Hello,

We run shared cell-culture rooms for hospitals and universities. We own the equipment and our technicians repair it. We need a benchtop bioprinter with three pneumatic heads, so that one job can use three gels. We expect to take 300 a year and aim to pay about €9,000 each, with tooling included in that price.

With its door shut, and leads not counted, it must fit a space 510 mm wide, 420 mm deep and 530 mm high. It should weigh no more than 20 kg. It gets one socket, 100 to 240 V, and may draw 600 W at most.

It must take ANSI/SLAS plates (127.76 x 85.48 mm) and 55 mm dishes and hold them still. Every head has to reach an area of 115 x 75 mm and build 45 mm high. We need commanded steps of 1 µm or finer, and 40 mm/s between wells. Each head position should carry 0.3 kg.

We use 3 mL Luer-lock barrels, heated to 65 °C. The work surface must hold any temperature from 4 to 65 °C. Some rooms have compressed air at up to 7 bar on 4 mm tube. Others have none, and there the machine must make at least 150 kPa itself.

Cultures stand open, so the chamber needs H14-filtered air at 5 Pa or more above the room, and disinfection between runs. Staff wipe everything with disinfectant, often alcohol. Spills must not reach the electrics.

Users are students. Touchable surfaces must meet IEC 61010-1, and opening the door must make the chamber safe for hands and eyes. Filters and drives must be replaceable on site with hand tools.

Regards,
Equipment manager

The designer's answer:

**Three nozzles over one plate**

The process forces are small. What shapes the machine is reach: three heads side by side must each cover the same 115 mm. I set the heads 51 mm apart, so the carriage must travel 115 + 2 × 51 = 217 mm at least. I give it 242 mm, which leaves 140 mm common to all three.

I could move the plate sideways under fixed heads. That would slosh liquid in open wells, and a 55 mm dish would need clamping. So the plate moves only vertically and a gantry under the roof carries the heads. The bridge runs front to back and the carriage runs left to right beneath it.

One common lift would drag the idle nozzles through the print. Each head therefore gets its own 42 mm lift, and the bed supplies 70 mm of travel for build height. With the bed down there are 53 mm between its recess and a lowered nozzle.

The surface probe and the two curing lamps sit on the feet of the head mounts, 20 mm behind the nozzles. To bring both nozzles and modules over the whole 86 mm recess, the bridge needs 86 + 20 = 106 mm.

**Steps under a micrometre**

A belt on a 20-tooth, 2 mm pulley moves 40 mm a turn. At 3,200 microsteps that is 12.5 µm, so belts are out. A screw of 2.44 mm lead gives 0.76 µm, and the 2 mm leads of bed and lifts give 0.63 µm. At 40 mm/s the X and Y nuts turn at 40 / 2.44 = 16 rev/s, which a small stepper can manage. A 1 mm lead would need 40.

A motor at the end of the X screw would be 34 mm long, and only 9 mm are free between hanger and right post. It would take at least 25 mm from the travel and leave 115 in common, with no slack. So the screw stands still in two hangers, and a non-captive NEMA 17 motor inside the carriage turns its nut. Y uses the same motor.

Y moves about 3.5 kg with three loaded heads. At 1 m/s² that is 3.5 N; with cable drag and wipers I allow 20 N. The drives are rated 150 N. The bed weighs about 1.6 kg and carries 5 N, so Z lifts 21 N, also against 150 N. Its 8 x 2 screw locks itself and needs no brake. A lift carries about 0.43 kg, or 4.2 N, against 18 N.

The beam is 6061 bar, 30 x 20 mm, with pockets 11 mm deep. If I take the pocketed section (9,350 mm⁴) over the full 344 mm between Y rails, 23 N at the middle bends it 23 × 344³ / (48 × 69,000 × 9,350) = 0.03 mm. The nozzles hang 68.5 mm in front of the rail, so twist comes on top; that is to be tested.

The bed is a cantilever through two slots in the rear wall. The bracket's two necks are each 18 x 3 mm. They carry 21 N at 147 mm, or 3.1 N·m over 324 mm³, about 10 MPa. Two dowels a side set the bracket's level on the Z slide when it goes back after a repair.

**Cold plate, warm barrels**

A chilled-water loop would need hoses on the moving bed and a second box. Two Peltier elements both cool and heat, by reversing the current. They are clamped between a 6061 plate and a finned extrusion, with four 30 mm fans blowing one way through it. I estimate a sink resistance of 0.5 K/W, so 47 W raises it 24 K, to 54 °C in 30 °C air. I estimate 9.5 W of load on the plate at 4 °C against 12 W pumped, which is a thin margin. The plate therefore hangs by four ears on phenolic washers, and two sheets of closed-cell foam cover its underside.

The recess is 128.5 x 86 mm, which leaves a plate 0.74 and 0.52 mm of play. A notch in its rear edge centres round dishes. Two sprung clips reach over large dishes.

The head bodies are milled aluminium, to spread the heat. Each has a polycarbonate back that slides down a dovetail, and ball plungers press it home, so heads change without tools. The barrel's lock screw is stainless with a narrow neck and an acetal knob, because fingers touch it while the head is at 65 °C.

**Clean air and sealed floor**

Two H14 filters have 88 x 88 mm of open face each. At 8 L/s the air passes them at 0.52 m/s, which costs about 290 Pa on their rating of 250 Pa at 0.45 m/s. Small axial fans give only tens of pascals. I use two 340 Pa radial blowers feeding a sealed plenum. The air leaves through some 3,100 mm² of vents and gaps at 2.6 m/s; with a discharge factor of 0.6 that holds about 11 Pa in the chamber.

UV-C lamps disinfect it. The polycarbonate door blocks their light, and a lintel laps the door's top by 5.5 mm. The floor falls 5° toward the door and is sealed at the walls and console.

**What 300 a year can pay for**

Moulded covers this wide would need large tools. I make the frame, liner, floor and covers from laser-cut, bent 5052 sheet, powder coated, and most of the moving parts from milled 6061. The hood is vacuum-formed ABS. Only the console and the bed shroud, whose shapes would be slow to mill, are injection-moulded, in aluminium tools. The door is one 5 mm polycarbonate sheet, dried and then bent hot at two corners. Bending asks for generous radii, and those corners have 68 mm outside.

Rails, screws, motors, pump, regulators, valves, filters and the 24 V supply are bought. Each head has its own regulator and venting valve. The pump's switch is set at 200 kPa, and a rear port takes 7 bar.

**Lines that move, and hands that reach in**

Eight 4 mm lines serve the carriage: three air tubes, four motor leads and one supply-and-data lead. They roll in a flat loop over the beam and then hang in a sleeve, which turns in a bay of the carriage cover and ends in a clamp on the motor shelf. At the right end of X the sleeve needs 44 mm and has at least 50.

A single reed and relay at the door could fail unseen, so there are two of each. One reed switch sits below the door's catch and one above it, and each works its own relay. The relays' contacts, in series, alone feed the drivers of X, Y, Z and the lifts, the valves, the regulators, the UV-C and the curing lamps, so firmware can't keep them live. The controller checks both reeds and both relays at each opening, and starts no job after one has stuck. Both magnets sit in the catch block; either of its two screws holds it against the catch's 22 N.

Assembly starts on the base pan: supply, pump, air manifold and console. Then come the frame with the Z drive, the liner, posts and floor, and the bed through its slots. The roof goes on as one unit with the gantry hung beneath it. Filters, blowers, covers, heads and door follow. For service the hood lifts off first. The lamp leads run beside the plenum, so it rises without unplugging them.

**Check against the brief**

- Size: met. 457 mm over hinge and door pull, 369 deep, 477 high. The door sweeps about 240 mm in front of the console and 450 mm to the left, which the bench must leave free.
- Mass: met, about 17 kg.
- Power: met. The 24 V side runs behind a 10 A fuse, so it takes about 240 W at most in steady use.
- Area: met for all heads, 128.5 x 86 mm. The nozzles reach the recess's rear edge exactly at the Y stop.
- Height: met, 53 mm from the recess.
- Step: met, 0.76 µm at worst. Repeatability is to be tested, as the axes run without encoders.
- 40 mm/s in X and Y: torque at speed to be tested.
- 0.3 kg a head: met on force, 4.2 N against 18. Whether a lift holds with the power off is to be tested.
- Holding still: missed for 55 mm dishes. The recess locates a plate within 0.74 mm; the clips' hold on one is to be tested. A 55 mm dish in the notch is located but not clamped, as the clips end some 39 mm from its centre. The bend that presses lies 4 mm behind the tip, so they must grow by about 39 + 4 − 27.5 = 15.5 mm; their force and their clearance to the nozzles have to be worked out again.
- 4 to 65 °C: to be tested, the cold end above all.
- Barrels at 65 °C: each head has a 6 W heater; whether it warms the whole filling is to be tested.
- Air supply: met, 200 kPa on board and 7 bar from outside.
- Overpressure: about 11 Pa worked out; to be tested. The filters run at 0.52 m/s, above the 0.45 of their rating, so their maker has to confirm H14 at that speed.
- Disinfection: UV-C dose and shadows to be tested.
- Wiping: to be tested for alcohol on the door and its pull. Acrylic crazes, so both are polycarbonate; bent samples have yet to be tested under alcohol and UV-C. This sheet is less stiff: the open door's far side sags about 5 × 3.2 / 2.3 = 7 mm, where acrylic would sag 5. Near the far corner that is 6 mm, and the door's edge comes in 6.8 mm above the floor's rim, so the sag is to be tested too. The ABS hood, console, bed shroud and catch block and the polycarbonate head backs need the same alcohol test.
- Spills: sealed floor; to be tested. Missed on the hood: its intake slots lie right over the blowers, so liquid spilt there runs into them. The intake needs a raised, overhanging cover, which isn't in the model yet.
- Touch temperature: missed on the head bodies, otherwise to be tested. I estimate 53 °C on the lock screw's metal rim, where 55 is allowed. The heated plate is open to touch at 65 °C, so a hot-surface mark lies on the bed in front of it. The painted head bodies reach 65 °C too, and are gripped to change a head. They must get an insulated grip or a forced cool-down before release.
- Open door: met for axes, lamps and air. X, Y, Z, the lifts, the UV-C and curing lamps and the heads' air are dead. Lifts left live would push with up to 25 N, and a single fault could defeat one reed and one relay; two of each in series, checked at each opening, cut all these feeds. There is no stop button; opening the door stops every axis. Whether a lift sinks unpowered is to be tested. One that does needs a screw of finer lead, which slows it.
- Service: partly met. Filters change with hand tools, though it takes 19 screws. The X screw's collars are glued and the lift nuts pressed in, so changing those drives on site is to be tested. Spare X screws therefore come with motor and collars on, and spare lift arms with their nuts in, so that technicians only turn screws. The Y and Z drives are held by screws alone; their change has to be tried as well.
- Price: not costed. Parts, labour and tooling have to be priced against the €9,000 before an order. Bent sheet, the formed hood, aluminium moulds and stock drives help to keep the cost down.

The model that follows doesn't have the longer clips, the intake cover or the protection from hot head bodies yet, and I won't release it without them.

design.py (build123d, millimetres) builds the pieces and their assembly, and ends with product, the parts list, where each made piece names the folder of its shop programs. Its other words: bodies: what moves as one, the first standing still; joins: how the copies of a body hold; joints: a tree, each at 0 in the pose drawn; holds_by: the pair that keeps a setting, or hand, or load; stops: copies that meet at the end of a range; couples: gears, screws, belts and cables; followers: pushed along until they touch; cables: drawn only; order: each copy with the way it comes from, and how far; show: about six seconds of the product at work; comes_out: pulls right out; flexes: a piece that bends as the hinge; carries: the load of its use; yearly: how many are made in a year; spec: the ratings, loads, sizes and flows of such a product; drives: what moves each axis; tools: tool points with their payload; unit: two parts of one bought reducer or screw. Part 1 of 6:

FILE: design.py
"""Benchtop bioprinter with three pneumatic heads: an XY gantry under the roof, a lift for each head, and a tempered bed on Z."""

import functools
import math

from build123d import *


UP, DOWN, RIGHT, LEFT, AFT, FORE = (Vector(v) for v in ((0, 0, 1), (0, 0, -1), (1, 0, 0), (-1, 0, 0), (0, 1, 0), (0, -1, 0)))
HOME = Vector(0, 0, 0)
BOTH = (-1, 1)
CUT = Mode.SUBTRACT
STANDING = (Align.CENTER, Align.CENTER, Align.MIN)


def corners(pitch_a, pitch_b):
    return [(s * pitch_a / 2, t * pitch_b / 2) for s in BOTH for t in BOTH]


# ---- Envelope and sheet gauges
HALF_W = 220.5
NOSE_Y, SKIRT_Y, BACK_Y = -170, -125, 195
SKIN_T, FLOOR_T, PLATE_T, DECK_T = 1.5, 2, 3, 4
INNER_W = HALF_W - SKIN_T
SKIRT_R, BACK_R = 40, 30
SKIN_Z = 6  # lower edge of the covers
LEAD_IN = 0.4

# ---- Base
FOOT_D, FOOT_H = 24, 7
FEET = [(s * 185, y) for s in BOTH for y in (-90, 172)]
PAN_TOP = FOOT_H + PLATE_T
PAN_BACK = BACK_Y - SKIN_T
PAN_LIP_Z, PAN_LIP_Y, PORT_LIP_Z, PORT_LIP_X = 32, (-75, 35), 62, 165
PORT_Z, MAINS_X, USB_X, LAN_X, AIR_X = 39, 105, -74, -98, -126
MAINS_CUT, JACK_CUT, MAINS_PITCH, JACK_PITCH = (47, 27.5), (15, 17), 57, 27
SUPPLY_SIZE, SUPPLY_AT, SUPPLY_TERMINALS = (232, 81, 31), Vector(78, 92, PAN_TOP), (10, 55)
PUMP_MOUNT_H, PUMP_PITCH = 10, (60, 46)
PUMP_AT = Vector(-135, 102, PAN_TOP + PUMP_MOUNT_H)
TANK_D, TANK_L, TANK_AT = 40, 100, Vector(-172, -5, PAN_TOP)
MANIFOLD_SIZE, MANIFOLD_AT = (84, 72, 20), Vector(-70, -22, PAN_TOP)
STATIONS = (-22, 0, 22)
REGULATOR_Y, VALVE_Y, GALLERY_Y, BORE_Z, CROSS_Z = -16, 19, -22, 14, 5
STATION_PORTS = (GALLERY_Y, REGULATOR_Y + 7, VALVE_Y - 4, VALVE_Y + 4)  # into and out of each regulator, into and out of its valve
COMPUTER_AT, COMPUTER_PITCH = Vector(62, -35, FOOT_H + 8), (58, 49)

# ---- Chamber
WALL_Y, LINER_W, LINER_R = 141, 215, 50
FLOOR_Z, FLOOR_FALL = 112, 5  # height at the rear wall; degrees by which it falls toward the door
FLOOR_LIP_X, LINER_Z, FLOOR_GAP = 88, 88, 0.7  # sealant fills the gap round the floor
POST_Y, POST_DEPTH, LEFT_POST_W, RIGHT_POST_W, POST_TOP = 46, 30, 15, 12, 414
SPARE_HOLE, SPARE_PAIRS, SPARE_PITCH, SPARE_FRONT_Z = (2.4, 4), [(68, 211), (68, 310)], 6.5, (167, 304)  # in the right post: two pairs inside, two in front
STRIP_W, STRIP_T, STRIP_TOP, STRIP_PITCH, STRIP_HOLES_Z = 58, 2, 310, 46, (206, 239, 291)
VENT_W, VENT_H, VENT_X, VENT_PITCH = 87, 37.5, 95.5, 56
VENT_Z = FLOOR_Z + 1.5
FRAME_Y = WALL_Y + SKIN_T
FRAME_BACK, FRAME_W, FRAME_LIP = FRAME_Y + PLATE_T, 180, 28
BOARD_SIZE, BOARD_AT = (190, 120), Vector(0, FRAME_Y + 8, 310)
BOARD_HOLES = [(x, s * z) for x, z in ((-90, 55), (0, 41), (90, 55)) for s in BOTH]

# ---- Earth studs, each with its way and its sheet: the inlet's own in the pan, and the bonds from the pan to frame and back cover
EARTHS = [(Vector(150, 178, FOOT_H), UP, PLATE_T), (Vector(166, 178, FOOT_H), UP, PLATE_T), (Vector(170, FRAME_Y, 50), AFT, PLATE_T), (Vector(150, BACK_Y, 85), FORE, SKIN_T)]

# ---- Console with the 7 inch screen
CONSOLE_W, CONSOLE_BACK, CONSOLE_Z, CONSOLE_TOP, CONSOLE_WALL, CONSOLE_R, MOULD_DRAFT = 190, -95, 4, 90.5, 3, 6, 1
SCREEN_TILT, SCREEN_FACE, SCREEN_GLASS, SCREEN_BODY = 41, 108, (187, 105, 2), (158, 90, 6)

# ---- Door
DOOR_T, DOOR_W, DOOR_Y, DOOR_R, DOOR_TOP = 5, 218.5, -93, 68, 413
DOOR_GAP, SWEEP_T, GLIDE_L, GLIDE_H, GLIDE_Y = 4, 0.8, 20, 10, 32  # a sweep closes the gap over the floor; the far side, which would sag 7, rides up the floor's slope on a glide
HINGE_AT, HINGE_L, KNUCKLE_R, LEAF_T = Vector(-221, 40.5, 105), 305, 3.25, 2
DOOR_EDGE_Y = HINGE_AT.Y - 4
SEAL_W, SEAL_T, SEAL_GAP = 5, 3, 2.1  # open-cell foam of 3 kPa, squeezed 30% by 5 N
DOOR_BOLTS_Y, DOOR_BOLTS_Z = 28.5, (173, 198, 331, 356)
DOOR_SWING = 182  # until its left wall lies against the back cover, 80 from the hinge
STRIKE_X, STRIKE_W, STRIKE_T = 210, 6, 1.5
CATCH_SIZE, CATCH_AT = (10, 20, 39), Vector(DOOR_W - DOOR_T, POST_Y - STRIKE_T, 272)
CATCH_MAGNETS = [Vector(STRIKE_X, CATCH_AT.Y, CATCH_AT.Z + k * 7) for k in range(-2, 3)]  # together 22 N on the strike
PULL_Y, PULL_T, PULL_OUT = (20, 42), 3, 14  # a clear finger pull on the catch's screws
SWITCH_MAGNETS = [(CATCH_AT + Vector(-CATCH_SIZE[0] / 2, -8.5, s * CATCH_SIZE[2] / 2), UP * -s) for s in BOTH]  # mouth and way of each bore; each magnet closes the reed in the near end of its switch
SWITCH_MAGNET_D, SWITCH_MAGNET_H = 6, 6  # magnetised across; they and the catch's magnets are all glued in with north to the post
SWITCH_SIZE, SWITCH_AT = (6, 18, 60), Vector(INNER_W - RIGHT_POST_W, 52, 220)
SWITCHES = [SWITCH_AT, SWITCH_AT + UP * (2 * (CATCH_AT.Z - SWITCH_AT.Z))]  # one below the catch and one above it

# ---- Roof
DECK_Z, DECK_W, DECK_FRONT, DECK_BACK = 429, 215.5, -90, 172
DECK_TOP = DECK_Z + DECK_T
BEARER_X, BEARER_W, BEARER_FRONT = 211, 10, -30
LINTEL_W, LINTEL_Y, LINTEL_END, LINTEL_R = BEARER_X - BEARER_W / 2, DOOR_Y + DOOR_T + 2, POST_Y - 2.5, 55.5
LINTEL_Z = (DOOR_TOP - 5.5, DECK_Z - 0.2)  # it laps the door, so that no ray of the UV-C lamps passes under the hood
LINTEL_SEAL_T, LINTEL_SEAL_H = 1, 6  # its lip lies on the door's top edge
HOOD_Z, HOOD_FRONT, HOOD_R, HOOD_EDGE_R, HOOD_T, HOOD_DRAFT = 415, -95, DOOR_R + 2, 12, 2.2, 3
HOOD_SPACER_H, SPOT_FACE = 40, 0.4
HOOD_TOP = DECK_TOP + HOOD_SPACER_H + HOOD_T
HOOD_SPACERS = [(s * 150, y) for s in BOTH for y in (-55, 100)]
FILTER_W, FILTER_H, FILTER_RIM, FILTER_X, FILTER_Y = 100, 20, 6, 53.5, 10
FILTERS = [Vector(s * FILTER_X, FILTER_Y, DECK_TOP) for s in BOTH]
FAN_SPACER_H, GASKET_T, GASKET_GAP = 22, 3, 2  # every foam gasket is 3 thick and squeezed to 2
FAN_PLATE_Z = DECK_TOP + FAN_SPACER_H
FAN_EARS = [(s * 2 * FILTER_X, -s * 30) for s in BOTH]  # beside the blowers' mouths
FAN_SPACERS = [(x, FILTER_Y + y) for x, y in ((0, 0), *FAN_EARS, *corners(2 * FILTER_X, 2 * FILTER_X))]  # one at each side of each filter
# Two blowers feed a sealed plenum over the filters: 8 L/s at 300 Pa, which leave by 3100 mm2 of vents and gaps and keep the chamber 10 Pa over the room
PLENUM_SIZE, PLENUM_SPACER_H, PLENUM_RELIEF, PLENUM_SEAM, CORNER_BEAD = (228, 123), 35, 3.5, 0.15, 4.5
PLENUM_TOP, PLENUM_FOOT = DECK_TOP + PLENUM_SPACER_H + SKIN_T, DECK_TOP + GASKET_GAP
PLENUM_SPACERS = [(x, FILTER_Y + y) for x, y in corners(192, 111)]
FOOT_GASKET, FOOT_GASKET_W = (PLENUM_SIZE[0], 125.5), 4
BLOWER_SIZE, BLOWER_MOUTH, BLOWER_INLET, BLOWER_EARS, BLOWER_EAR_T = (94, 97, 33), 57, 66, (36, 44), 3
BLOWER_REACH = 49  # from the impeller's axis to the mouth
BLOWERS = [Pos(s * (PLENUM_SIZE[0] / 2 + GASKET_GAP + BLOWER_REACH), FILTER_Y, DECK_TOP) * Rot(0, 0, 90 - 90 * s) for s in BOTH]
MOUTH_WINDOW, MOUTH_GASKET_W = (52, 25), 5
MOUTHS = [(Vector(s * PLENUM_SIZE[0] / 2, FILTER_Y + s * (BLOWER_SIZE[1] - BLOWER_MOUTH) / 2, DECK_TOP + 1 + BLOWER_SIZE[2] / 2), RIGHT * s) for s in BOTH]
LIGHT_AT, UV_X, UV_Y = Vector(0, -76, DECK_Z), 100, -58
DECK_WAYS, WAY_D = [(0, -61), (-126, 75), (-70, 114)], 14  # holes for leads

# ---- Bought guides (MGN12, MGN7) and motors (NEMA 17, NEMA 8)
RAIL12 = dict(w=12, h=8, pitch=25, hole=3.5, sink=6, grip=3.5, block_w=27, block_h=13, under=3, thread=3, deep=3.5)
RAIL7 = dict(w=7, h=4.8, pitch=15, hole=2.4, sink=4.2, grip=2.5, block_w=17, block_h=8, under=1.5, thread=2, deep=2.5)
BLOCK12H, BLOCK12C, BLOCK7C = (45.4, 20, 20), (34.7, 15, 20), (22.5, 8, 12)  # length, hole pitch along and across
NEMA17 = dict(side=42, length=34, pitch=31, pilot=22, boss=2, thread=3, deep=4.5)
NEMA8 = dict(side=20, length=30, pitch=16, pilot=15, boss=1.5, thread=2, deep=2.5)
ROD_D, ROD_LEAD, ROD_HOLE = 6.35, 2.44, 6.5
SENSOR_SIZE, SENSOR_NOSE = (8, 23, 7.4), 17.5  # from the screw to the sensing end

# ---- Bridge (Y) and X screw
ROD_Y, ROD_Z = 43.5, 355.5
BEAM_HALF, BEAM_W, BEAM_H, BEAM_POCKET, BEAM_POCKETS_X = 190, 30, 20, 11, ((-132, -47), (-29, 14))
BEAM_TOP = DECK_Z - RAIL12["block_h"]
BEAM_Z = BEAM_TOP - BEAM_H
HANGER_T, HANGER_W, HANGER_END = 8, 20, 9
COLLAR_D, COLLAR_T = 8, 2
Y_RANGE = (-38, 68)  # the nozzles cover the recess in its last 86, probe and lamps in its first 86
Y_RAIL_X, Y_RAIL_Y, Y_RAIL_L = 172, 60, 150
Y_ROD_X, Y_ROD_Z, Y_PLATE_T, Y_PLATE_W = 52, BEAM_Z + BEAM_H / 2, 4, 66
Y_MOTOR_AT = Vector(Y_ROD_X, ROD_Y - BEAM_W / 2 - Y_PLATE_T, Y_ROD_Z)
Y_STOPS = (Y_MOTOR_AT.Y - NEMA17["length"] + Y_RANGE[0], ROD_Y + BEAM_W / 2 + Y_RANGE[1])
Y_HANGERS = [Vector(Y_ROD_X, y + s * HANGER_T / 2, Y_ROD_Z) for s, y in zip(BOTH, Y_STOPS)]

# ---- Loom: eight 4 mm lines, four wide and two high, come through the wall under the deck, roll in a flat loop over the beam, and go down its back
LINE_PITCH, LOOM_X, LOOM_R = 4.2, 146, 24
CLAMP_SIZE, CLAMP_BASE, CLAMP_ROOM = (21, 12, 12), 2.3, (17.2, 8.6)
LOOM_Z, LOOM_BEAM_X, LOOM_STEP = (DECK_Z + BEAM_TOP) / 2, LOOM_X - 2 * LOOM_R, 6
DECK_CLAMPS, BEAM_CLAMP = [Vector(LOOM_X, y, DECK_Z) for y in (WALL_Y + 4, 118, 92)], Vector(LOOM_BEAM_X, ROD_Y - 1, BEAM_TOP)
# The leads of the Y motor and the X sensor roll in a second flat loop, left of the Y motor's lane
LEAD_LOOP_R, LEAD_CLAMP_SIZE, LEAD_CLAMP_BASE, LEAD_CLAMP_ROOM = 16, (12, 12, 9.5), 4.6, (8, 3.8)
LEAD_CLAMPS = [Vector(DECK_WAYS[2][0], DECK_CLAMPS[-1].Y, DECK_Z), Vector(DECK_WAYS[2][0] + 2 * LEAD_LOOP_R, BEAM_CLAMP.Y, BEAM_TOP)]

# ---- Carriage (X); its x sizes run from its middle
CARRIAGE = Vector(59.5, 0, 0)
FACE_HALF, FACE_Y, FACE_T, FACE_Z, FACE_R = 69, 8, 3, 264, 8
FACE_BACK, FACE_TOP = FACE_Y + FACE_T, BEAM_Z - RAIL12["block_h"]
X_RANGE = tuple(s * (BEAM_HALF - FACE_HALF) - CARRIAGE.X for s in BOTH)
FITTINGS_X, FITTING_Z, FITTING_D = (-45.5, -9.5, 47), 366, 8
TOP_SLOT, LEAD_X, LEAD_Z, LEAD_SLOT, SLIT_Z = (-27.5, 375), 25.5, 277, (13, 6), 268.5
WEB_T, WEB_BACK, SADDLE_X, SADDLE_L, SADDLE_T = 6, 64.5, 11.5, 46, 6
WEBS_X = [SADDLE_X + s * (SADDLE_L + WEB_T) / 2 for s in BOTH]
X_RAIL_L = 290
X_MOTOR_AT = Vector(SADDLE_X + SADDLE_L / 2, ROD_Y, ROD_Z)
SHELF_Z, SHELF_FRONT = 295, 24.5
SHELF_TOP = SHELF_Z + PLATE_T
HUB_X, HUB_H, HUB_AT = (-61, 41), 26, Vector(0, 59.6, 320)  # the distribution board
COVER_Z, COVER_R = 261, 8
# The loom leaves its clamp 39.5 inside the carriage's right wall, and turns upward in a bay of the cover. At the right end of X it has 50 to the upper door switch,
# 53 to the door's catch and 50 to the liner's corner, and needs 44
BAY_X, BAY_Y, BAY_MOUTH_Z = 43.5, 55, 312
SLEEVE_AT, SLEEVE_CLAMP_SIZE, SLEEVE_CLAMP_ROOM = Vector(24.5, 61, 283), (37.8, 10, 7.7), (34, 4.4)
SLEEVE_CLAMP_AT = SLEEVE_AT + FORE * (CLAMP_BASE + SLEEVE_CLAMP_ROOM[1] / 2)
SHELF_BACK, SHELF_NOTCH_Y, SHELF_NOTCHES = SLEEVE_CLAMP_AT.Y, 49, ((-60, -22), (-7, 32.5), (42.5, 66))

# ---- Lifts and heads; their sizes run from the cartridge's axis and the head's underside
HEAD_PITCH, HEAD_Y, HEAD_Z, STROKE = 51, -25, 233, 42
HEADS_X = [k * HEAD_PITCH for k in (-1, 0, 1)]
RAISED = (0, STROKE, STROKE)
HEADS = [CARRIAGE + Vector(x, HEAD_Y, HEAD_Z + z) for x, z in zip(HEADS_X, RAISED)]
HEAD_W, HEAD_H, HEAD_FRONT, HEAD_DEPTH, HEAD_SLOPE, HEAD_RECESS = 30.5, 60, -12, 39.5, 10, 0.6
BACK_T = 4.5
HEAD_REAR = HEAD_FRONT + HEAD_DEPTH
BODY_REAR = HEAD_REAR - BACK_T
BARREL_D, BARREL_SEAT, BARREL_TOP, TIP_Z = 11, 1.5, 67, -30
SIGHT_W, SIGHT_Z = 3, (11.5, 50)
KNOB_D, KNOB_T, KNOB_Z, KNOB_SHANK, KNOB_RIM = 16.5, 2.5, 4.5, 7.2, (16, 1.5)  # the screw's tip meets the barrel 0.7 before its head meets the body
# With the head at 65 C, the stainless screw's neck keeps its rim at 53 C and the acetal knob under that; IEC 61010-1 allows 55 and 70, and 80 on the coated body
KNOB_NECK, KNOB_SEAT, KNOB_GRIP = (3, 2.7), (10, 1.8), 0.08
POCKET_Y, POCKET_Z, HEAT_BREAK, HEAD_WALL, LED_Z = 7.5, (2, 54.5), 8, 1.5, 51.5
DOVETAIL_W, DOVETAIL_H, DOVETAIL_Z, DOVETAIL_ANGLE = 14, 2.5, (5, 46), 60
DOVETAIL_PLAY, FLARE, TAPER = 0.2, (3.5, 30), (6, 20)  # the flanks bear, floor and root stay clear; length and angle of the lead-ins of groove and slide
SLIDE_FLOOR = HEAD_REAR - DOVETAIL_H
SLIDE_FACE, MOUNT_FRONT = SLIDE_FLOOR + DOVETAIL_PLAY, HEAD_REAR + DOVETAIL_PLAY
PLUNGERS_Z, PLUNGER_D, PLUNGER_L, BALL_D, BALL_OUT = (9.5, 41.5), 4, 5, 3, 0.5
DIMPLE_ANGLE, DIMPLE_DEPTH, DIMPLE_RISE = 120, 0.76, 0.4  # each ball bears on a dimple's lower side: 16 N into the flanks, 9 N down onto the seat
CONTACT_SIZE, CONTACT_Z, MAGNET_Z, LEAD_GROOVE = (6, 12), 20, 34, 2.4
HEAD_BOARD_Z, HEAD_BOARD_T = 28.5, 1
MOUNT_BACK, MOUNT_W, MOUNT_FOOT, MOUNT_H, TONGUE_W = FACE_Y - 1 - HEAD_Y, 30.5, -0.5, 58, 7
# The arm's neck reaches down before the guide block to the mount's full width, where it stands in a slot that keeps the head upright.
# With its screws 16 apart, the tongue bears 160 N at the knob
NECK_W, NECK_Z, NECK_LET_IN, LET_IN_TOP, BLOCK_ROOM = 5, (46, 72), 1, 56, (0.3, 1.5)
# Probe and curing lamps lie under the heads, on the mounts' feet, 20 behind the nozzles: each reaches all of the recess
MODULE_W, MODULE_H, MODULE_FRONT, MODULE_EAR, LENS_Y, LENS_D = 22, 7, 13, (5, 2.5), 20, 8
GROOVE_W, BRANCH_X, BRANCH_W = 6, 8.5, 3.4  # in the mount's back, for the leads of head and module
LIFT_RAIL_X, LIFT_RAIL_L, LIFT_BLOCK_Z = 6.5, 70, 43.25
LIFT_RAIL_Z = FACE_Z + LIFT_RAIL_L / 2
ARM_Y, ARM_T, TAB_W, TAB_T = FACE_BACK + RAIL7["block_h"] - HEAD_Y, 3, 10, 6
BEFORE_BLOCK = ARM_Y - RAIL7["block_h"] + RAIL7["under"] - BLOCK_ROOM[0]
FLAG_X, FLAG_H = 3, 11  # it covers the sensor's spot, 15 over its screw, 2.5 before the upper stop
LIFT_SCREW, LIFT_SCREW_D, LIFT_SCREW_L, LIFT_LEAD = (-5, 61.5), 3.5, 55, 2
LIFT_MOTORS = [Vector(x + LIFT_SCREW[0], HEAD_Y + LIFT_SCREW[1], SHELF_Z) for x in HEADS_X]
LIFT_SENSORS = [Vector(x + 7, FACE_BACK, 340.5) for x in HEADS_X]
WINDOW, PEEP = (-15, -4.5, 296, 310), (-6.5, 331)
BARB_H = 23
LOOSE_ADAPTERS = [Pos(47.5, -61, 323) * Rot(-46, -3, 0), Pos(139, -56, 286) * Rot(-30, -19, 0)]
TUBE_BOWS = [(0.7, 0.4), (0.36, 0.3)]  # the tubes are 58 and 86 long; a lowered head needs 54
TUBE_BENDS = {"Middle air tube-1": (CARRIAGE + Vector(FITTINGS_X[1], FACE_Y, FITTING_Z), (6, 5, 0), 27.5), "Right air tube-1": ((125, -38, 320), (3, 2, 5), 42)}

# ---- Bed (Z); its z sizes run from its top
BED = Vector(0, 0, FLOOR_Z + 92)
Z_RANGE = (-49, 21)  # 53 under a lowered nozzle, 95 under a raised one
BED_HALF, BED_FRONT, BED_BACK, BED_R, RIM_T, BED_T = 91, -61, 137, 14, 5, 8
RECESS, RECESS_DEPTH = (128.5, 86), 5  # takes an ANSI/SLAS 1-2004 well plate, 127.76 x 85.48
NOTCH_HALF, NOTCH_DEPTH = 18, 5
# The thermal plate runs under a lip of the frame, on a sponge seal that is flush with the recess's wall. It hangs by four ears on insulating washers,
# and two sheets of closed-cell foam keep its underside dry
LIP_T, BED_SEAL_W, PLATE_GAP, DOG_BONE = RECESS_DEPTH - GASKET_GAP, 3, 2, (3.5, 0.8)
EARS, EAR_W, EAR_T, EAR_GAP, WASHER_D, WASHER_T, BOSS_D, PEDESTAL = corners(149, 28), 9, 3, 2, 7, 1, 8, (89, 43)
PLATE_Z = -BED_T - EAR_GAP - EAR_T
FOAM_HALF, FOAM_Y, FOAM_LOBES, FOAM_SHEET_T, FOAM_PLAY, WIRE_SLIT = 72, (-52, 54.5), (166, 44), 3, 0.2, 3
FOAM_Z = PLATE_Z - FOAM_SHEET_T
PELTIER_W, PELTIER_T, PELTIER_X, PELTIER_SEAT, THERMISTOR = 40, 3.8, 23, 0.5, (35, 42)
PELTIER_LEADS_X = (-40, -10.5, 6, 40)
# Four fans blow one way, 2.8 L/s through 0.08 m2 of fins: 0.5 K/W. They breathe the chamber's air, which all loads together warm to 30 C; the sink then sheds 47 W at 54 C.
# At 4 C the plate takes 9.5 W (0.11 W/K by its top, 0.11 from the frame, 0.04 through the foam, 0.05 from the sink), and the elements pump 12
SINK_Z, SINK_L, SINK_W, SINK_BASE, FIN_H, FIN_T, FIN_PITCH, FINS = PLATE_Z + PELTIER_SEAT - PELTIER_T, 100, 80, 5, 24, 1.4, 3.8, 17
BED_FAN = (30, 10, 24, 3.2)  # side, thickness, hole pitch, hole
BED_FANS_Y, BED_FAN_Z = [s * BED_FAN[0] / 2 for s in BOTH], SINK_Z - SINK_BASE / 2 - BED_FAN[2] / 2
CUT_OUT_SIZE, BAFFLE_X, SINK_LAND_Y = (15, 7, 3.8), -16.5, 36
CUT_OUTS = [(Vector(PELTIER_LEADS_X[2], 36.5, -BED_T), AFT), (Vector(3, SINK_LAND_Y, SINK_Z - SINK_BASE), RIGHT)]  # one on the plate, in the foam, and one on the sink
WIRE_DROP_Y, CROSSING_Y, CROSSING_Z = 49, (49.5, 54), -25  # where the wires leave the foam, and the baffle's notch for those that change sides
DRAIN_W, DRAIN_L = 4, 56  # a slot in the shroud's floor under each pair of fans
SHROUD_Z, SHROUD_HALF, SHROUD_FRONT, SHROUD_R, SHROUD_T = -48.5, 77, -50, 9, 2.2
SHROUD_KNEE_Y = 46  # behind it the underside rises as the floor does
GRILLE_AT, GRILLE_LEAN, GRILLE_H, GRILLE_W, GRILLE_PITCH, GRILLE_SLOTS = (83, 28, -28), 7, 24, 3.8, 7, 17  # in each side
CLIPS, CLIP_TURNS = [Vector(s * 85, 6, 0) for s in BOTH], (0, 40)
CLIP_T, CLIP_L, CLIP_DIP, CLIP_POST_D, CLIP_POST_H = 0.6, 44, 12.5, 4.8, 8
CLIP_W, CLIP_TIP_W, CLIP_TAIL, CLIP_KNEE, CLIP_TOE, CLIP_TOE_RISE = 11, 5, 11, 8, 5, 15
NOZZLE_SENSOR, TIP_SENSOR, PLATE_HOLE = (-76.5, 28.5), (77, 25), (56, 32)  # heads 1 and 2 reach the left sensor, 2 and 3 the right one
DISH_D, DISH_H, DISH_AT = 55, 7, Vector(2, -14.5, -RECESS_DEPTH)
HOT_MARK_SIZE, HOT_MARK_AT = (30, 13, 0.2), Vector(0, -52, 0)  # on the frame, in front of the recess and out of the clips' reach
SLIDE_HALF, SLIDE_T, SLIDE_Z = 41, 7, (-73, -13)
BRACKET_HALF, DOWEL_D, DOWEL_L, DOWEL_PITCH = SLIDE_HALF + 0.2 + PLATE_T, 3, 8, 46  # the bracket is pushed home on two dowels a side, which level the bed
SLIDE_Y = FRAME_BACK + RAIL12["block_h"]
SLIDE_MID = sum(SLIDE_Z) / 2
NECK_BED, SLOT_X, SLOT_W = (-38, -20), 44, 9
DUCT_SIZE, DUCT_Y = (3.6, 30, 14), 135  # it takes the bed's leads through the slot, within the neck's height
DUCTS = [Vector(s * (BRACKET_HALF + DUCT_SIZE[0] / 2), DUCT_Y, sum(NECK_BED) / 2) for s in BOTH]
SLOT_Z = (BED.Z + NECK_BED[0] + Z_RANGE[0], BED.Z + NECK_BED[1] + Z_RANGE[1])
Z_RAIL_X, Z_RAIL_Z, Z_RAIL_L = 25, 147, 125
Z_MOTOR_AT, Z_SCREW_D, Z_SCREW_L, Z_LEAD = Vector(0, 171, 58), 8, 112, 2

# ---- Home sensors: they look at steel, the left Y block or a flag on saddle or bracket, across a gap of 0.8 where 2.0 is assured; it covers them so far before the stop
SENSOR_GAP, TRIP, FLAG_T, SENSOR_SHIM = 0.8, 2, 2, 2
X_FLAG_SIZE, X_FLAG_LET_IN, Z_FLAG_SIZE = (17, 16.5), 1, (10, 35)
X_FLAG_AT = Vector(SADDLE_X, FACE_BACK + 2, FACE_TOP - X_FLAG_LET_IN)  # the middle of its front edge
Z_FLAG_AT = Vector(-BRACKET_HALF, FRAME_BACK + 6.5, SLIDE_Z[0] - 2)  # the middle of its lower edge
X_SENSOR_AT = Vector(CARRIAGE.X + X_RANGE[0] + X_FLAG_AT.X + (SENSOR_SIZE[0] - X_FLAG_SIZE[0]) / 2 + TRIP, ROD_Y - BEAM_W / 2, X_FLAG_AT.Z + FLAG_T + SENSOR_GAP + SENSOR_NOSE)
Y_SENSOR_AT = Vector(RAIL12["block_w"] / 2 - Y_RAIL_X + SENSOR_GAP + SENSOR_NOSE, ROD_Y + Y_RANGE[0] - 12 + TRIP, DECK_Z)
Z_SENSOR_AT = Vector(Z_FLAG_AT.X - FLAG_T - SENSOR_GAP - SENSOR_NOSE, FRAME_BACK + SENSOR_SHIM, BED.Z + Z_RANGE[0] + Z_FLAG_AT.Z + SENSOR_SIZE[0] / 2 + TRIP)

# ---- Sockets of the motion board and of the carriage board, by x and z, and the lanes of their leads
TOP_ROW = {"Y sensor": -78, "fan 1": -68, "UV 1": -59, "light": -50, "UV 2": -41, "fan 2": -32, "X sensor": -21, "Y motor": -7, "lift 1": 9, "lift 2": 25, "lift 3": 41, "X motor": 57, "carriage": 73, "door 2": 83}
LOW_ROW = {"pump": -81, "regulator 1": -71, "valve 1": -62, "regulator 2": -53, "valve 2": -44, "regulator 3": -35, "valve 3": -26, "Z sensor": -17, "nozzle sensor": -7, "thermistor": 2,
           "bed fan 1": 10, "bed fan 2": 18, "door 1": 26, "Peltier": 35, "Z motor": 47, "computer": 62, "supply": 77}
SOCKETS = {name: (x, BOARD_AT.Z + z) for row, z in ((TOP_ROW, 52), (LOW_ROW, -50)) for name, x in row.items()}
EDGE_ROW, MID_ROW, HIGH_ROW = (HUB_AT.Z + z for z in (-6, -8, 7.5))
HUB_SOCKETS = {"loom": (-37, EDGE_ROW), "head 1": (-24, MID_ROW), "head 2": (16.5, MID_ROW), "head 3": (27.8, MID_ROW),
               "sensor 1": (-36, HIGH_ROW), "probe": (-22, HIGH_ROW), "lamp 365": (13.5, HIGH_ROW), "sensor 2": (19.2, HIGH_ROW), "lamp 405": (24.9, HIGH_ROW), "sensor 3": (30.6, HIGH_ROW)}
HUB_SERIES = dict.fromkeys(HUB_SOCKETS, "PH") | {"probe": "ZH"}  # JST; the probe has four poles like a head, and a pitch of 1.5 for their 2, so neither plug fits the other's socket
SOCKET_H = {"PH": 6, "ZH": 4.5}
LANE_Y, ROOF_LANE_Z, BASE_LANE_Z, HEATER_SOCKET_Z = 179, DECK_TOP + 6, 70, 8.5

# ---- Metric screws: pitch, clearance hole, key; head diameter and height by standard
PITCH = {2: 0.4, 2.5: 0.45, 3: 0.5, 4: 0.7, 5: 0.8, 8: 0.75}
CLEARANCE = {2: 2.4, 2.5: 2.9, 3: 3.4, 4: 4.5}
KEY = {2: 1.5, 2.5: 2, 3: 2.5, 4: 3}
STANDARDS = {"Cap screw": "ISO4762", "Button screw": "ISO7380", "Flat screw": "ISO10642", "Set screw": "ISO4026"}
SCREW_HEADS = {"Cap screw": {2: (3.8, 2), 2.5: (4.5, 2.5), 3: (5.5, 3), 4: (7, 4)},
               "Button screw": {2.5: (4.7, 1.4), 3: (5.7, 1.65), 4: (7.6, 2.2)},
               "Flat screw": {2: (4.48, 1.24), 2.5: (5.6, 1.55), 3: (6.72, 1.86), 4: (8.96, 2.48)}}
CAP, BUTTON, FLAT, SET = STANDARDS


def floor_z(y):
    return FLOOR_Z - (WALL_Y - y) * math.tan(math.radians(FLOOR_FALL))


class Screws:
    """A pattern of like screws: the way they point, the seats of their heads, and the thickness that they clamp.
    The seats are measured from each of the origins, which belong to the bodies in turn."""

    seated = {}

    def __init__(self, kind, d, length, grip, way, seats, bodies=("frame",), origins=(HOME,)):
        self.kind, self.d, self.length, self.grip, self.way = kind, d, length, grip, way
        self.seats, self.sets = [Vector(s) for s in seats], []
        self.name = f"{kind} M{d:g}x{length:g}"
        alike = Screws.seated.setdefault(self.name, [])
        for body, origin in zip(bodies, origins):
            self.sets.append([f"{self.name}-{len(alike) + k + 1}" for k in range(len(seats))])
            alike += [(self, body, Plane(origin + seat, z_dir=-way).location) for seat in self.seats]

    def planes(self, at, depth=0):
        return [Plane(seat + self.way * depth - at, z_dir=self.way) for seat in self.seats]


ON_BRIDGE, ON_DOOR = dict(bodies=("bridge",)), dict(bodies=("door",))
ON_CARRIAGE, ON_BED = dict(bodies=("carriage",), origins=(CARRIAGE,)), dict(bodies=("bed",), origins=(BED,))
LIFTS = [f"lift {k}" for k in (1, 2, 3)]
ON_LIFTS = dict(bodies=LIFTS, origins=HEADS)

# ---- Screw patterns of the base and the frame
POST_HOLES = [(BEARER_X, POST_Y + POST_DEPTH / 2 + s * 8) for s in BOTH]
POST_FEET = Screws(CAP, 4, 12, PLATE_T, UP, [(s * x, y, FOOT_H) for s in BOTH for x, y in POST_HOLES])
FRAME_FEET = Screws(BUTTON, 3, 6, PLATE_T, UP, [(x, FRAME_Y + 19, FOOT_H) for x in (-130, -45, 45, 130)])
SUPPLY_SCREWS = Screws(BUTTON, 3, 6, PLATE_T, UP, [(SUPPLY_AT.X + x, SUPPLY_AT.Y + y, FOOT_H) for x, y in corners(200, 60)])
PUMP_MOUNTS = [Vector(PUMP_AT.X + x, PUMP_AT.Y + y, PAN_TOP) for x, y in corners(*PUMP_PITCH)]
PUMP_SCREWS = Screws(BUTTON, 3, 6, 2.5, DOWN, [p + UP * (PUMP_MOUNT_H + 2.5) for p in PUMP_MOUNTS])
TANK_SCREWS = Screws(BUTTON, 4, 8, PLATE_T, UP, [(TANK_AT.X, TANK_AT.Y + s * 30, FOOT_H) for s in BOTH])
MANIFOLD_SCREWS = Screws(BUTTON, 4, 8, PLATE_T, UP, [(MANIFOLD_AT.X + s * 35, MANIFOLD_AT.Y + 15, FOOT_H) for s in BOTH])
ON_MANIFOLD = dict(origins=(MANIFOLD_AT,))
STATION_EARS = {REGULATOR_Y: (5, 15), VALVE_Y: (4.5, 12)}
STATION_SCREWS = Screws(CAP, 2.5, 8, 4, DOWN, [(x + s * a, y + s * b, MANIFOLD_SIZE[2] + 4) for x in STATIONS for y, (a, b) in STATION_EARS.items() for s in BOTH], **ON_MANIFOLD)
COMPUTER_SCREWS = Screws(BUTTON, 2.5, 6, 1.6, DOWN, [COMPUTER_AT + Vector(x, y, 1.6) for x, y in corners(*COMPUTER_PITCH)])
BOARD_SCREWS = Screws(BUTTON, 3, 6, 1.6, FORE, [BOARD_AT + Vector(x, 1.6, z) for x, z in BOARD_HOLES])
SKIRT_SCREWS = {s: Screws(BUTTON, 3, 6, SKIN_T, LEFT * s, [(s * HALF_W, y, 23) for y in (-62, 22)]) for s in BOTH}
SIDE_SCREWS = {s: Screws(BUTTON, 3, 6, SKIN_T, LEFT * s, [(s * HALF_W, POST_Y + POST_DEPTH / 2, z) for z in (45, 160, 380)]) for s in BOTH}
REAR_SCREWS = Screws(BUTTON, 3, 6, SKIN_T, FORE, [(s * 153, BACK_Y, PORT_Z) for s in BOTH])
PORT_SCREWS = Screws(BUTTON, 3, 6, 2, FORE, [(MAINS_X + s * MAINS_PITCH / 2, PAN_BACK + 2, PORT_Z) for s in BOTH] + [(x, PAN_BACK + 2, PORT_Z + s * JACK_PITCH / 2) for x in (USB_X, LAN_X) for s in BOTH])
CONSOLE_FEET = Screws(BUTTON, 3, 8, PLATE_T, FORE, [(s * 65, CONSOLE_BACK + PLATE_T, 23) for s in BOTH])
CONSOLE_HEADS = Screws(BUTTON, 3, 6, FLOOR_T, FORE, [(s * 81, CONSOLE_BACK + FLOOR_T, 72) for s in BOTH])  # driven through the frame's low windows
CONSOLE_INSERTS = [Vector(p.X, CONSOLE_BACK - CONSOLE_WALL, p.Z) for p in CONSOLE_FEET.seats + CONSOLE_HEADS.seats]
FLOOR_SCREWS = Screws(BUTTON, 3, 8, PLATE_T + SKIN_T, FORE, [(s * 72, FRAME_BACK, 98) for s in BOTH])
FLOOR_NUTS = [p + FORE * (FLOOR_SCREWS.grip + FLOOR_T) for p in FLOOR_SCREWS.seats]
LINER_SCREWS = Screws(BUTTON, 3, 6, SKIN_T, AFT, [(x, WALL_Y, 405) for x in (-150, 0, 150)])
STRIP_SCREWS = Screws(FLAT, 2.5, 6, STRIP_T + SKIN_T, AFT, [(s * STRIP_PITCH / 2, WALL_Y - STRIP_T, z) for s in BOTH for z in STRIP_HOLES_Z])
VENTS = [Vector(s * VENT_X, WALL_Y, VENT_Z) for s in BOTH]
VENT_SCREWS = Screws(FLAT, 2.5, 8, PLATE_T + SKIN_T, AFT, [at + Vector(0, -PLATE_T, z) for at in VENTS for z in (9, 28)])
SPRING_WASHER_T = 1
Z_RAIL_SCREWS = Screws(CAP, 3, 8, RAIL12["grip"] + SPRING_WASHER_T, FORE, [(s * Z_RAIL_X, FRAME_BACK + RAIL12["grip"] + SPRING_WASHER_T, Z_RAIL_Z + k * RAIL12["pitch"]) for s in BOTH for k in (-2, -1, 2)])
Z_BRACKET_SCREWS = Screws(BUTTON, 3, 6, PLATE_T, FORE, [(s * 14, FRAME_BACK + PLATE_T, Z_MOTOR_AT.Z + 16) for s in BOTH])
Z_MOTOR_SCREWS = Screws(BUTTON, 3, 6, PLATE_T, DOWN, [Z_MOTOR_AT + Vector(x, y, PLATE_T) for x, y in corners(NEMA17["pitch"], NEMA17["pitch"])])
Z_SENSOR_SCREW = Screws(CAP, 2.5, 12, SENSOR_SIZE[2] + SENSOR_SHIM, FORE, [Z_SENSOR_AT + AFT * SENSOR_SIZE[2]])

# ---- Screw patterns of the door
HINGE_SCREWS = Screws(FLAT, 2.5, 8, LEAF_T, AFT, [(-208, POST_Y - LEAF_T, z) for z in (125, 225, 300, 392)])
DOOR_BOLTS = Screws(BUTTON, 3, 10, DOOR_T + LEAF_T, RIGHT, [(-DOOR_W, DOOR_BOLTS_Y, z) for z in DOOR_BOLTS_Z], **ON_DOOR)
CATCH_SCREWS = Screws(BUTTON, 3, 14, PULL_T + DOOR_T, LEFT, [(DOOR_W + PULL_T, POST_Y - 13, CATCH_AT.Z + s * 10) for s in BOTH], **ON_DOOR)
SWITCH_SCREWS = Screws(FLAT, 2.5, 8, SWITCH_SIZE[0] - 3, RIGHT, [at + Vector(3 - SWITCH_SIZE[0], 0, s * 10) for at in SWITCHES for s in BOTH])

# ---- Screw patterns of the roof
POST_HEADS = Screws(CAP, 4, 30, DECK_TOP - POST_TOP, DOWN, [(s * x, y, DECK_TOP) for s in BOTH for x, y in POST_HOLES])
BEARER_SCREWS = Screws(CAP, 4, 12, DECK_T, DOWN, [(s * BEARER_X, y, DECK_TOP) for s in BOTH for y in (-23, 39)])
LINTEL_SCREWS = {s: Screws(BUTTON, 3, 6, SKIN_T, RIGHT * s, [(s * (LINTEL_W - SKIN_T), y, (POST_TOP + DECK_Z) / 2) for y in (-8, 30)]) for s in BOTH}
FRAME_HEADS = Screws(BUTTON, 3, 8, DECK_T, DOWN, [(x, FRAME_Y + 19, DECK_TOP) for x in (-150, -50, 100, 170)])
DECK_CLAMP_SCREWS = Screws(FLAT, 2.5, 6, CLAMP_BASE, UP, [at + DOWN * CLAMP_BASE for at in DECK_CLAMPS])
DECK_LEAD_SCREW = Screws(FLAT, 2.5, 8, LEAD_CLAMP_BASE, UP, [LEAD_CLAMPS[0] + DOWN * LEAD_CLAMP_BASE])
Y_RAIL_SCREWS = Screws(CAP, 3, 8, RAIL12["grip"], UP, [(s * Y_RAIL_X, Y_RAIL_Y + k * RAIL12["pitch"], DECK_Z - RAIL12["grip"]) for s in BOTH for k in (-2, 0, 2)])
Y_HANGER_SCREWS = Screws(FLAT, 3, 10, DECK_T, DOWN, [(at.X + s * 6, at.Y, DECK_TOP) for at in Y_HANGERS for s in BOTH])
Y_ROD_LOCKS = Screws(SET, 4, 5, 5 + ROD_D / 2 - HANGER_END, UP, [at + DOWN * (5 + ROD_D / 2) for at in Y_HANGERS])
Y_SENSOR_SCREW = Screws(CAP, 2.5, 10, SENSOR_SIZE[2], UP, [Y_SENSOR_AT + DOWN * SENSOR_SIZE[2]])
LIGHT_SCREWS = Screws(BUTTON, 3, 6, 2, UP, [LIGHT_AT + Vector(s * 145, 0, -2) for s in BOTH])
UV_LAMPS = [Vector(s * UV_X, UV_Y, DECK_Z) for s in BOTH]
UV_SCREWS = Screws(BUTTON, 3, 6, 2, UP, [at + Vector(s * 15, 0, -2) for at in UV_LAMPS for s in BOTH])
FAN_PLATE_SCREWS = Screws(BUTTON, 3, 8, PLATE_T, DOWN, [(x, y, FAN_PLATE_Z + PLATE_T) for x, y in FAN_SPACERS])
PLENUM_SCREWS = Screws(BUTTON, 3, 6, SKIN_T, DOWN, [(x, y, PLENUM_TOP) for x, y in PLENUM_SPACERS])
BLOWER_SCREWS = Screws(BUTTON, 3, 6, BLOWER_EAR_T, DOWN, [at.position + Vector(s * BLOWER_EARS[0], s * BLOWER_EARS[1], BLOWER_EAR_T) for at in BLOWERS for s in BOTH])
HOOD_SCREWS = Screws(BUTTON, 3, 8, HOOD_T - SPOT_FACE, DOWN, [(x, y, HOOD_TOP - SPOT_FACE) for x, y in HOOD_SPACERS])

# ---- Screw patterns of the bridge; these, and all on the carriage, the lifts, the bed and the pump, are locked by a dry nylon patch
# No liquid threadlocker is used, as it cracks PC and ABS; the M2 screws on the heads' backs take 0.04 Nm, 15 MPa under the head
BEAM_SCREWS = Screws(CAP, 3, 20, BEAM_H - 3, UP, [(s * Y_RAIL_X + x, ROD_Y + y, BEAM_Z + 3) for s in BOTH for y, x in corners(*BLOCK12C[1:])], **ON_BRIDGE)
X_RAIL_SCREWS = Screws(CAP, 3, 8, RAIL12["grip"], UP, [(SADDLE_X + k * RAIL12["pitch"], ROD_Y, BEAM_Z - RAIL12["grip"]) for k in (-5, -3, -1, 1, 4, 5)], **ON_BRIDGE)
X_HANGER_SCREWS = {s: Screws(FLAT, 3, 12, HANGER_T, LEFT * s, [(s * (BEAM_HALF + HANGER_T), ROD_Y, Y_ROD_Z + t * 5) for t in BOTH], **ON_BRIDGE) for s in BOTH}
X_HANGERS = [Vector(s * (BEAM_HALF + HANGER_T / 2), ROD_Y, ROD_Z) for s in BOTH]
X_ROD_LOCKS = Screws(SET, 4, 5, Y_ROD_LOCKS.grip, UP, [at + DOWN * (5 + ROD_D / 2) for at in X_HANGERS], **ON_BRIDGE)
Y_PLATE_SCREWS = Screws(CAP, 3, 10, Y_PLATE_T, AFT, [Y_MOTOR_AT + RIGHT * s * 27 for s in BOTH], **ON_BRIDGE)
Y_MOTOR_SCREWS = Screws(FLAT, 3, 8, Y_PLATE_T, FORE, [Y_MOTOR_AT + Vector(x, Y_PLATE_T, z) for x, z in corners(NEMA17["pitch"], NEMA17["pitch"])], **ON_BRIDGE)
BEAM_CLAMP_SCREW = Screws(FLAT, 2.5, 6, CLAMP_BASE, DOWN, [BEAM_CLAMP + UP * CLAMP_BASE], **ON_BRIDGE)
BEAM_LEAD_SCREW = Screws(FLAT, 2.5, 8, LEAD_CLAMP_BASE, DOWN, [LEAD_CLAMPS[1] + UP * LEAD_CLAMP_BASE], **ON_BRIDGE)
X_SENSOR_SCREW = Screws(CAP, 2.5, 12, SENSOR_SIZE[2], AFT, [X_SENSOR_AT + FORE * SENSOR_SIZE[2]], **ON_BRIDGE)

# ---- Screw patterns of the carriage
SADDLE_SCREWS = Screws(FLAT, 3, 8, SADDLE_T - 1, UP, [(SADDLE_X + x, ROD_Y + y, FACE_TOP - SADDLE_T + 1) for x, y in corners(*BLOCK12H[1:])], **ON_CARRIAGE)
WEB_SCREWS = {s: Screws(CAP, 3, 12, WEB_T, LEFT * s, [(x + s * WEB_T / 2, y, FACE_TOP - SADDLE_T / 2) for y in (20, ROD_Y)], **ON_CARRIAGE) for s, x in zip(BOTH, WEBS_X)}
X_MOTOR_SCREWS = Screws(FLAT, 3, 10, WEB_T, LEFT, [X_MOTOR_AT + Vector(WEB_T, y, z) for y, z in corners(NEMA17["pitch"], NEMA17["pitch"])], **ON_CARRIAGE)
FACE_SCREWS = Screws(FLAT, 3, 8, FACE_T, AFT, [(x, FACE_Y, z) for x in WEBS_X for z in (284, 322)], **ON_CARRIAGE)
SHELF_SCREWS = Screws(CAP, 3, 8, PLATE_T, UP, [(x, 51, SHELF_Z) for x in WEBS_X], **ON_CARRIAGE)
LIFT_MOTOR_SCREWS = Screws(FLAT, 2, 5, PLATE_T, DOWN, [at + Vector(s * NEMA8["pitch"] / 2, s * NEMA8["pitch"] / 2, PLATE_T) for at in LIFT_MOTORS for s in BOTH], **ON_CARRIAGE)
X_FLAG_SCREW = Screws(FLAT, 2.5, 6, FLAG_T, DOWN, [X_FLAG_AT + Vector(0, 4.5, FLAG_T)], **ON_CARRIAGE)
SLEEVE_SCREWS = Screws(FLAT, 2.5, 6, CLAMP_BASE, FORE, [SLEEVE_CLAMP_AT + Vector(0, CLAMP_BASE, z) for z in (-12, 2)], **ON_CARRIAGE)
HUB_SCREWS = Screws(BUTTON, 3, 6, 1.6, FORE, [(x, HUB_AT.Y, HUB_AT.Z) for x in WEBS_X], **ON_CARRIAGE)
COVER_SCREWS = Screws(BUTTON, 3, 6, SKIN_T, FORE, [(x, WEB_BACK + SKIN_T, z) for x, z in ((WEBS_X[0], 302), (WEBS_X[0], ROD_Z), (WEBS_X[1], ROD_Z))], **ON_CARRIAGE)

LIFT_RAIL_SCREWS = Screws(CAP, 2, 5, RAIL7["grip"], FORE, [(x + LIFT_RAIL_X, FACE_BACK + RAIL7["grip"], LIFT_RAIL_Z + k * RAIL7["pitch"]) for x in HEADS_X for k in (-2, 0, 2)], **ON_CARRIAGE)
LIFT_SENSOR_SCREWS = Screws(BUTTON, 2.5, 8, FACE_T, AFT, [at + FORE * FACE_T for at in LIFT_SENSORS], **ON_CARRIAGE)

# ---- Screw patterns of each lift and head
ARM_SCREWS = Screws(CAP, 2, 5, ARM_T, FORE, [(LIFT_RAIL_X + x, ARM_Y + ARM_T, LIFT_BLOCK_Z + z) for z, x in corners(*BLOCK7C[1:])], **ON_LIFTS)
MOUNT_SINK = 1.5  # the heads of the mount's screws lie under its face
MOUNT_SCREW = Screws(BUTTON, 2.5, 6, MOUNT_BACK - NECK_LET_IN - MOUNT_FRONT - MOUNT_SINK, AFT, [(0, MOUNT_FRONT + MOUNT_SINK, 50.5)], **ON_LIFTS)
TONGUE_SCREW = Screws(BUTTON, 2.5, 8, MOUNT_BACK - MOUNT_FRONT - MOUNT_SINK, AFT, [(0, MOUNT_FRONT + MOUNT_SINK, 66.5)], **ON_LIFTS)
MODULE_SCREWS = Screws(CAP, 2, 6, MODULE_EAR[1], UP, [(s * 4, (MOUNT_FRONT + MOUNT_BACK) / 2, MOUNT_FOOT - MODULE_EAR[1]) for s in BOTH], **ON_LIFTS)
BACK_SCREWS = Screws(CAP, 2, 6, BACK_T - 2.2, FORE, [(s * 11.75, HEAD_REAR - 2.2, z) for s in BOTH for z in (4, 53)], **ON_LIFTS)
HEAD_BOARD_SCREWS = Screws(CAP, 2, 5, HEAD_BOARD_T, AFT, [(s * 10, BODY_REAR - HEAD_BOARD_T, HEAD_BOARD_Z) for s in BOTH], **ON_LIFTS)

# ---- Screw patterns of the bed
PLATE_SCREWS = Screws(CAP, 3, 10, WASHER_T + EAR_T + EAR_GAP, UP, [(x, y, PLATE_Z - WASHER_T) for x, y in EARS], **ON_BED)
SINK_SCREWS = Screws(CAP, 3, 14, WASHER_T + SINK_BASE + PLATE_Z - SINK_Z, UP, [(x, y, SINK_Z - SINK_BASE - WASHER_T) for x, y in corners(44, 2 * SINK_LAND_Y)], **ON_BED)
BED_FAN_SCREWS = {s: Screws(CAP, 2.5, 16, BED_FAN[1], LEFT * s, [(s * (SINK_L / 2 + BED_FAN[1]), y + t * BED_FAN[2] / 2, BED_FAN_Z + BED_FAN[2] / 2) for y in BED_FANS_Y for t in BOTH], **ON_BED) for s in BOTH}
BRACKET_SCREWS = Screws(CAP, 3, 8, PLATE_T, UP, [(x, 93 + y, -BED_T - PLATE_T) for x, y in corners(52, 54)], **ON_BED)
SHROUD_FRONT_SCREWS = Screws(CAP, 3, 8, 3, UP, [(s * 58, -39, PLATE_Z - 3) for s in BOTH], **ON_BED)
SHROUD_REAR_SCREWS = Screws(CAP, 3, 8, 3, UP, [(s * 64, 112, -BED_T - 3) for s in BOTH], **ON_BED)
CLIP_SCREWS = Screws(BUTTON, 3, 14, CLIP_POST_H + 0.5, DOWN, [at + UP * (CLIP_POST_H + 0.5) for at in CLIPS], **ON_BED)
SLIDE_SCREWS = Screws(CAP, 3, 10, SLIDE_T, FORE, [(s * Z_RAIL_X + x, SLIDE_Y + SLIDE_T, SLIDE_MID + z) for s in BOTH for z, x in corners(*BLOCK12H[1:])], **ON_BED)
ARM_BOLTS = {s: Screws(CAP, 3, 8, BRACKET_HALF - SLIDE_HALF, LEFT * s, [(s * BRACKET_HALF, SLIDE_Y + SLIDE_T / 2, SLIDE_MID + t * 16) for t in BOTH], **ON_BED) for s in BOTH}
DOWELS = [(Vector(s * (SLIDE_HALF + PLATE_T), SLIDE_Y + SLIDE_T / 2, SLIDE_MID + t * DOWEL_PITCH / 2), LEFT * s) for s in BOTH for t in BOTH]
Z_FLAG_SCREWS = Screws(BUTTON, 3, 6, FLAG_T, RIGHT, [Z_FLAG_AT + Vector(-FLAG_T, 0.5, z) for z in (20, 30)], **ON_BED)
Z_NUT_SCREWS = Screws(CAP, 3, 10, 3.5, UP, [(s * 8, Z_MOTOR_AT.Y, SLIDE_Z[0] - 3.5) for s in BOTH], **ON_BED)

# ---- Where the pieces' own origins lie: in the machine, or for the carriage and the bed in their frames
PAN_AT, FRAME_AT, LINER_AT = Vector(0, 0, FOOT_H), Vector(0, FRAME_Y, PAN_TOP), Vector(0, WALL_Y, LINER_Z)
FLOOR_AT, BACK_AT, DECK_AT = Vector(0, WALL_Y, FLOOR_Z), Vector(0, BACK_Y, SKIN_Z), Vector(0, 0, DECK_Z)
HOOD_AT, STRIP_AT = Vector(0, 0, HOOD_Z), Vector(0, WALL_Y, VENT_Z)
SKIRT_AT = {s: Vector(s * HALF_W, SKIRT_Y, SKIN_Z) for s in BOTH}
POST_AT = {s: Vector(s * INNER_W, POST_Y, PAN_TOP) for s in BOTH}
BEARER_AT = {s: Vector(s * BEARER_X, POST_Y + POST_DEPTH, POST_TOP) for s in BOTH}
DOOR_AT, BEAM_AT, FAN_PLATE_AT = Vector(0, DOOR_Y, DOOR_TOP), Vector(0, ROD_Y, BEAM_Z), Vector(0, FILTER_Y, FAN_PLATE_Z)
LINTEL_AT, PLENUM_AT, PULL_AT = Vector(0, LINTEL_Y, LINTEL_Z[0]), Vector(0, FILTER_Y, PLENUM_TOP), Vector(DOOR_W, PULL_Y[0], CATCH_AT.Z)
FACE_AT, SADDLE_AT, SHELF_AT = Vector(0, FACE_Y, FACE_Z), Vector(SADDLE_X, ROD_Y, FACE_TOP), Vector(0, SHELF_FRONT, SHELF_Z)
WEB_AT = {s: Vector(x, ROD_Y, ROD_Z) for s, x in zip(BOTH, WEBS_X)}
COVER_AT, SLIDE_AT, BRACKET_AT = Vector(0, WEB_BACK, COVER_Z), Vector(0, SLIDE_Y, SLIDE_Z[0]), Vector(0, BED_BACK, -BED_T)
ARM_AT, MOUNT_AT, HEAD_BACK_AT = Vector(0, ARM_Y, NECK_Z[1]), Vector(0, MOUNT_BACK, 0), Vector(0, BODY_REAR, 0)
MODULE_AT, LOCK_AT = Vector(0, LENS_Y, MOUNT_FOOT), Vector(0, -BARREL_D / 2 - KNOB_SHANK, KNOB_Z)
FLOOR_PLANE = Plane(FLOOR_AT).rotated((FLOOR_FALL, 0, 0))
SCREEN_SLOPE = Vector(0, math.sin(math.radians(SCREEN_TILT)), math.cos(math.radians(SCREEN_TILT)))
SCREEN_HEAD = Vector(0, NOSE_Y + SCREEN_FACE * SCREEN_SLOPE.Y, CONSOLE_TOP)
SCREEN_PLANE = Plane(SCREEN_HEAD - SCREEN_SLOPE * SCREEN_FACE / 2, x_dir=RIGHT, z_dir=RIGHT.cross(SCREEN_SLOPE))
GRILLE_PLANE = Plane(GRILLE_AT).rotated((0, GRILLE_LEAN, 0))
HEAD_TOP = Plane((0, BODY_REAR, HEAD_H)).rotated((HEAD_SLOPE, 0, 0))


# ---------------------------------------------------------------- Features


def plan(z, at=HOME):
    """The level layout plane at z, for a piece whose origin is at `at`; sketches on it run in x and y."""
    return Plane(Vector(0, 0, z) - at)


def front(y, at=HOME):
    """The layout plane at y: sketches run in x and z, and grow toward the door."""
    return Plane(Vector(0, y, 0) - at, x_dir=RIGHT, z_dir=FORE)


def side(x, at=HOME):
    """The layout plane at x: sketches run in y and z, and grow to the right."""
    return Plane(Vector(x, 0, 0) - at, x_dir=AFT, z_dir=RIGHT)


def span(a0, a1, b0, b1, r=0, mode=Mode.ADD):
    """A rectangle between limits."""
    with Locations(((a0 + a1) / 2, (b0 + b1) / 2)):
        return RectangleRounded(abs(a1 - a0), abs(b1 - b0), r, mode=mode) if r else Rectangle(abs(a1 - a0), abs(b1 - b0), mode=mode)
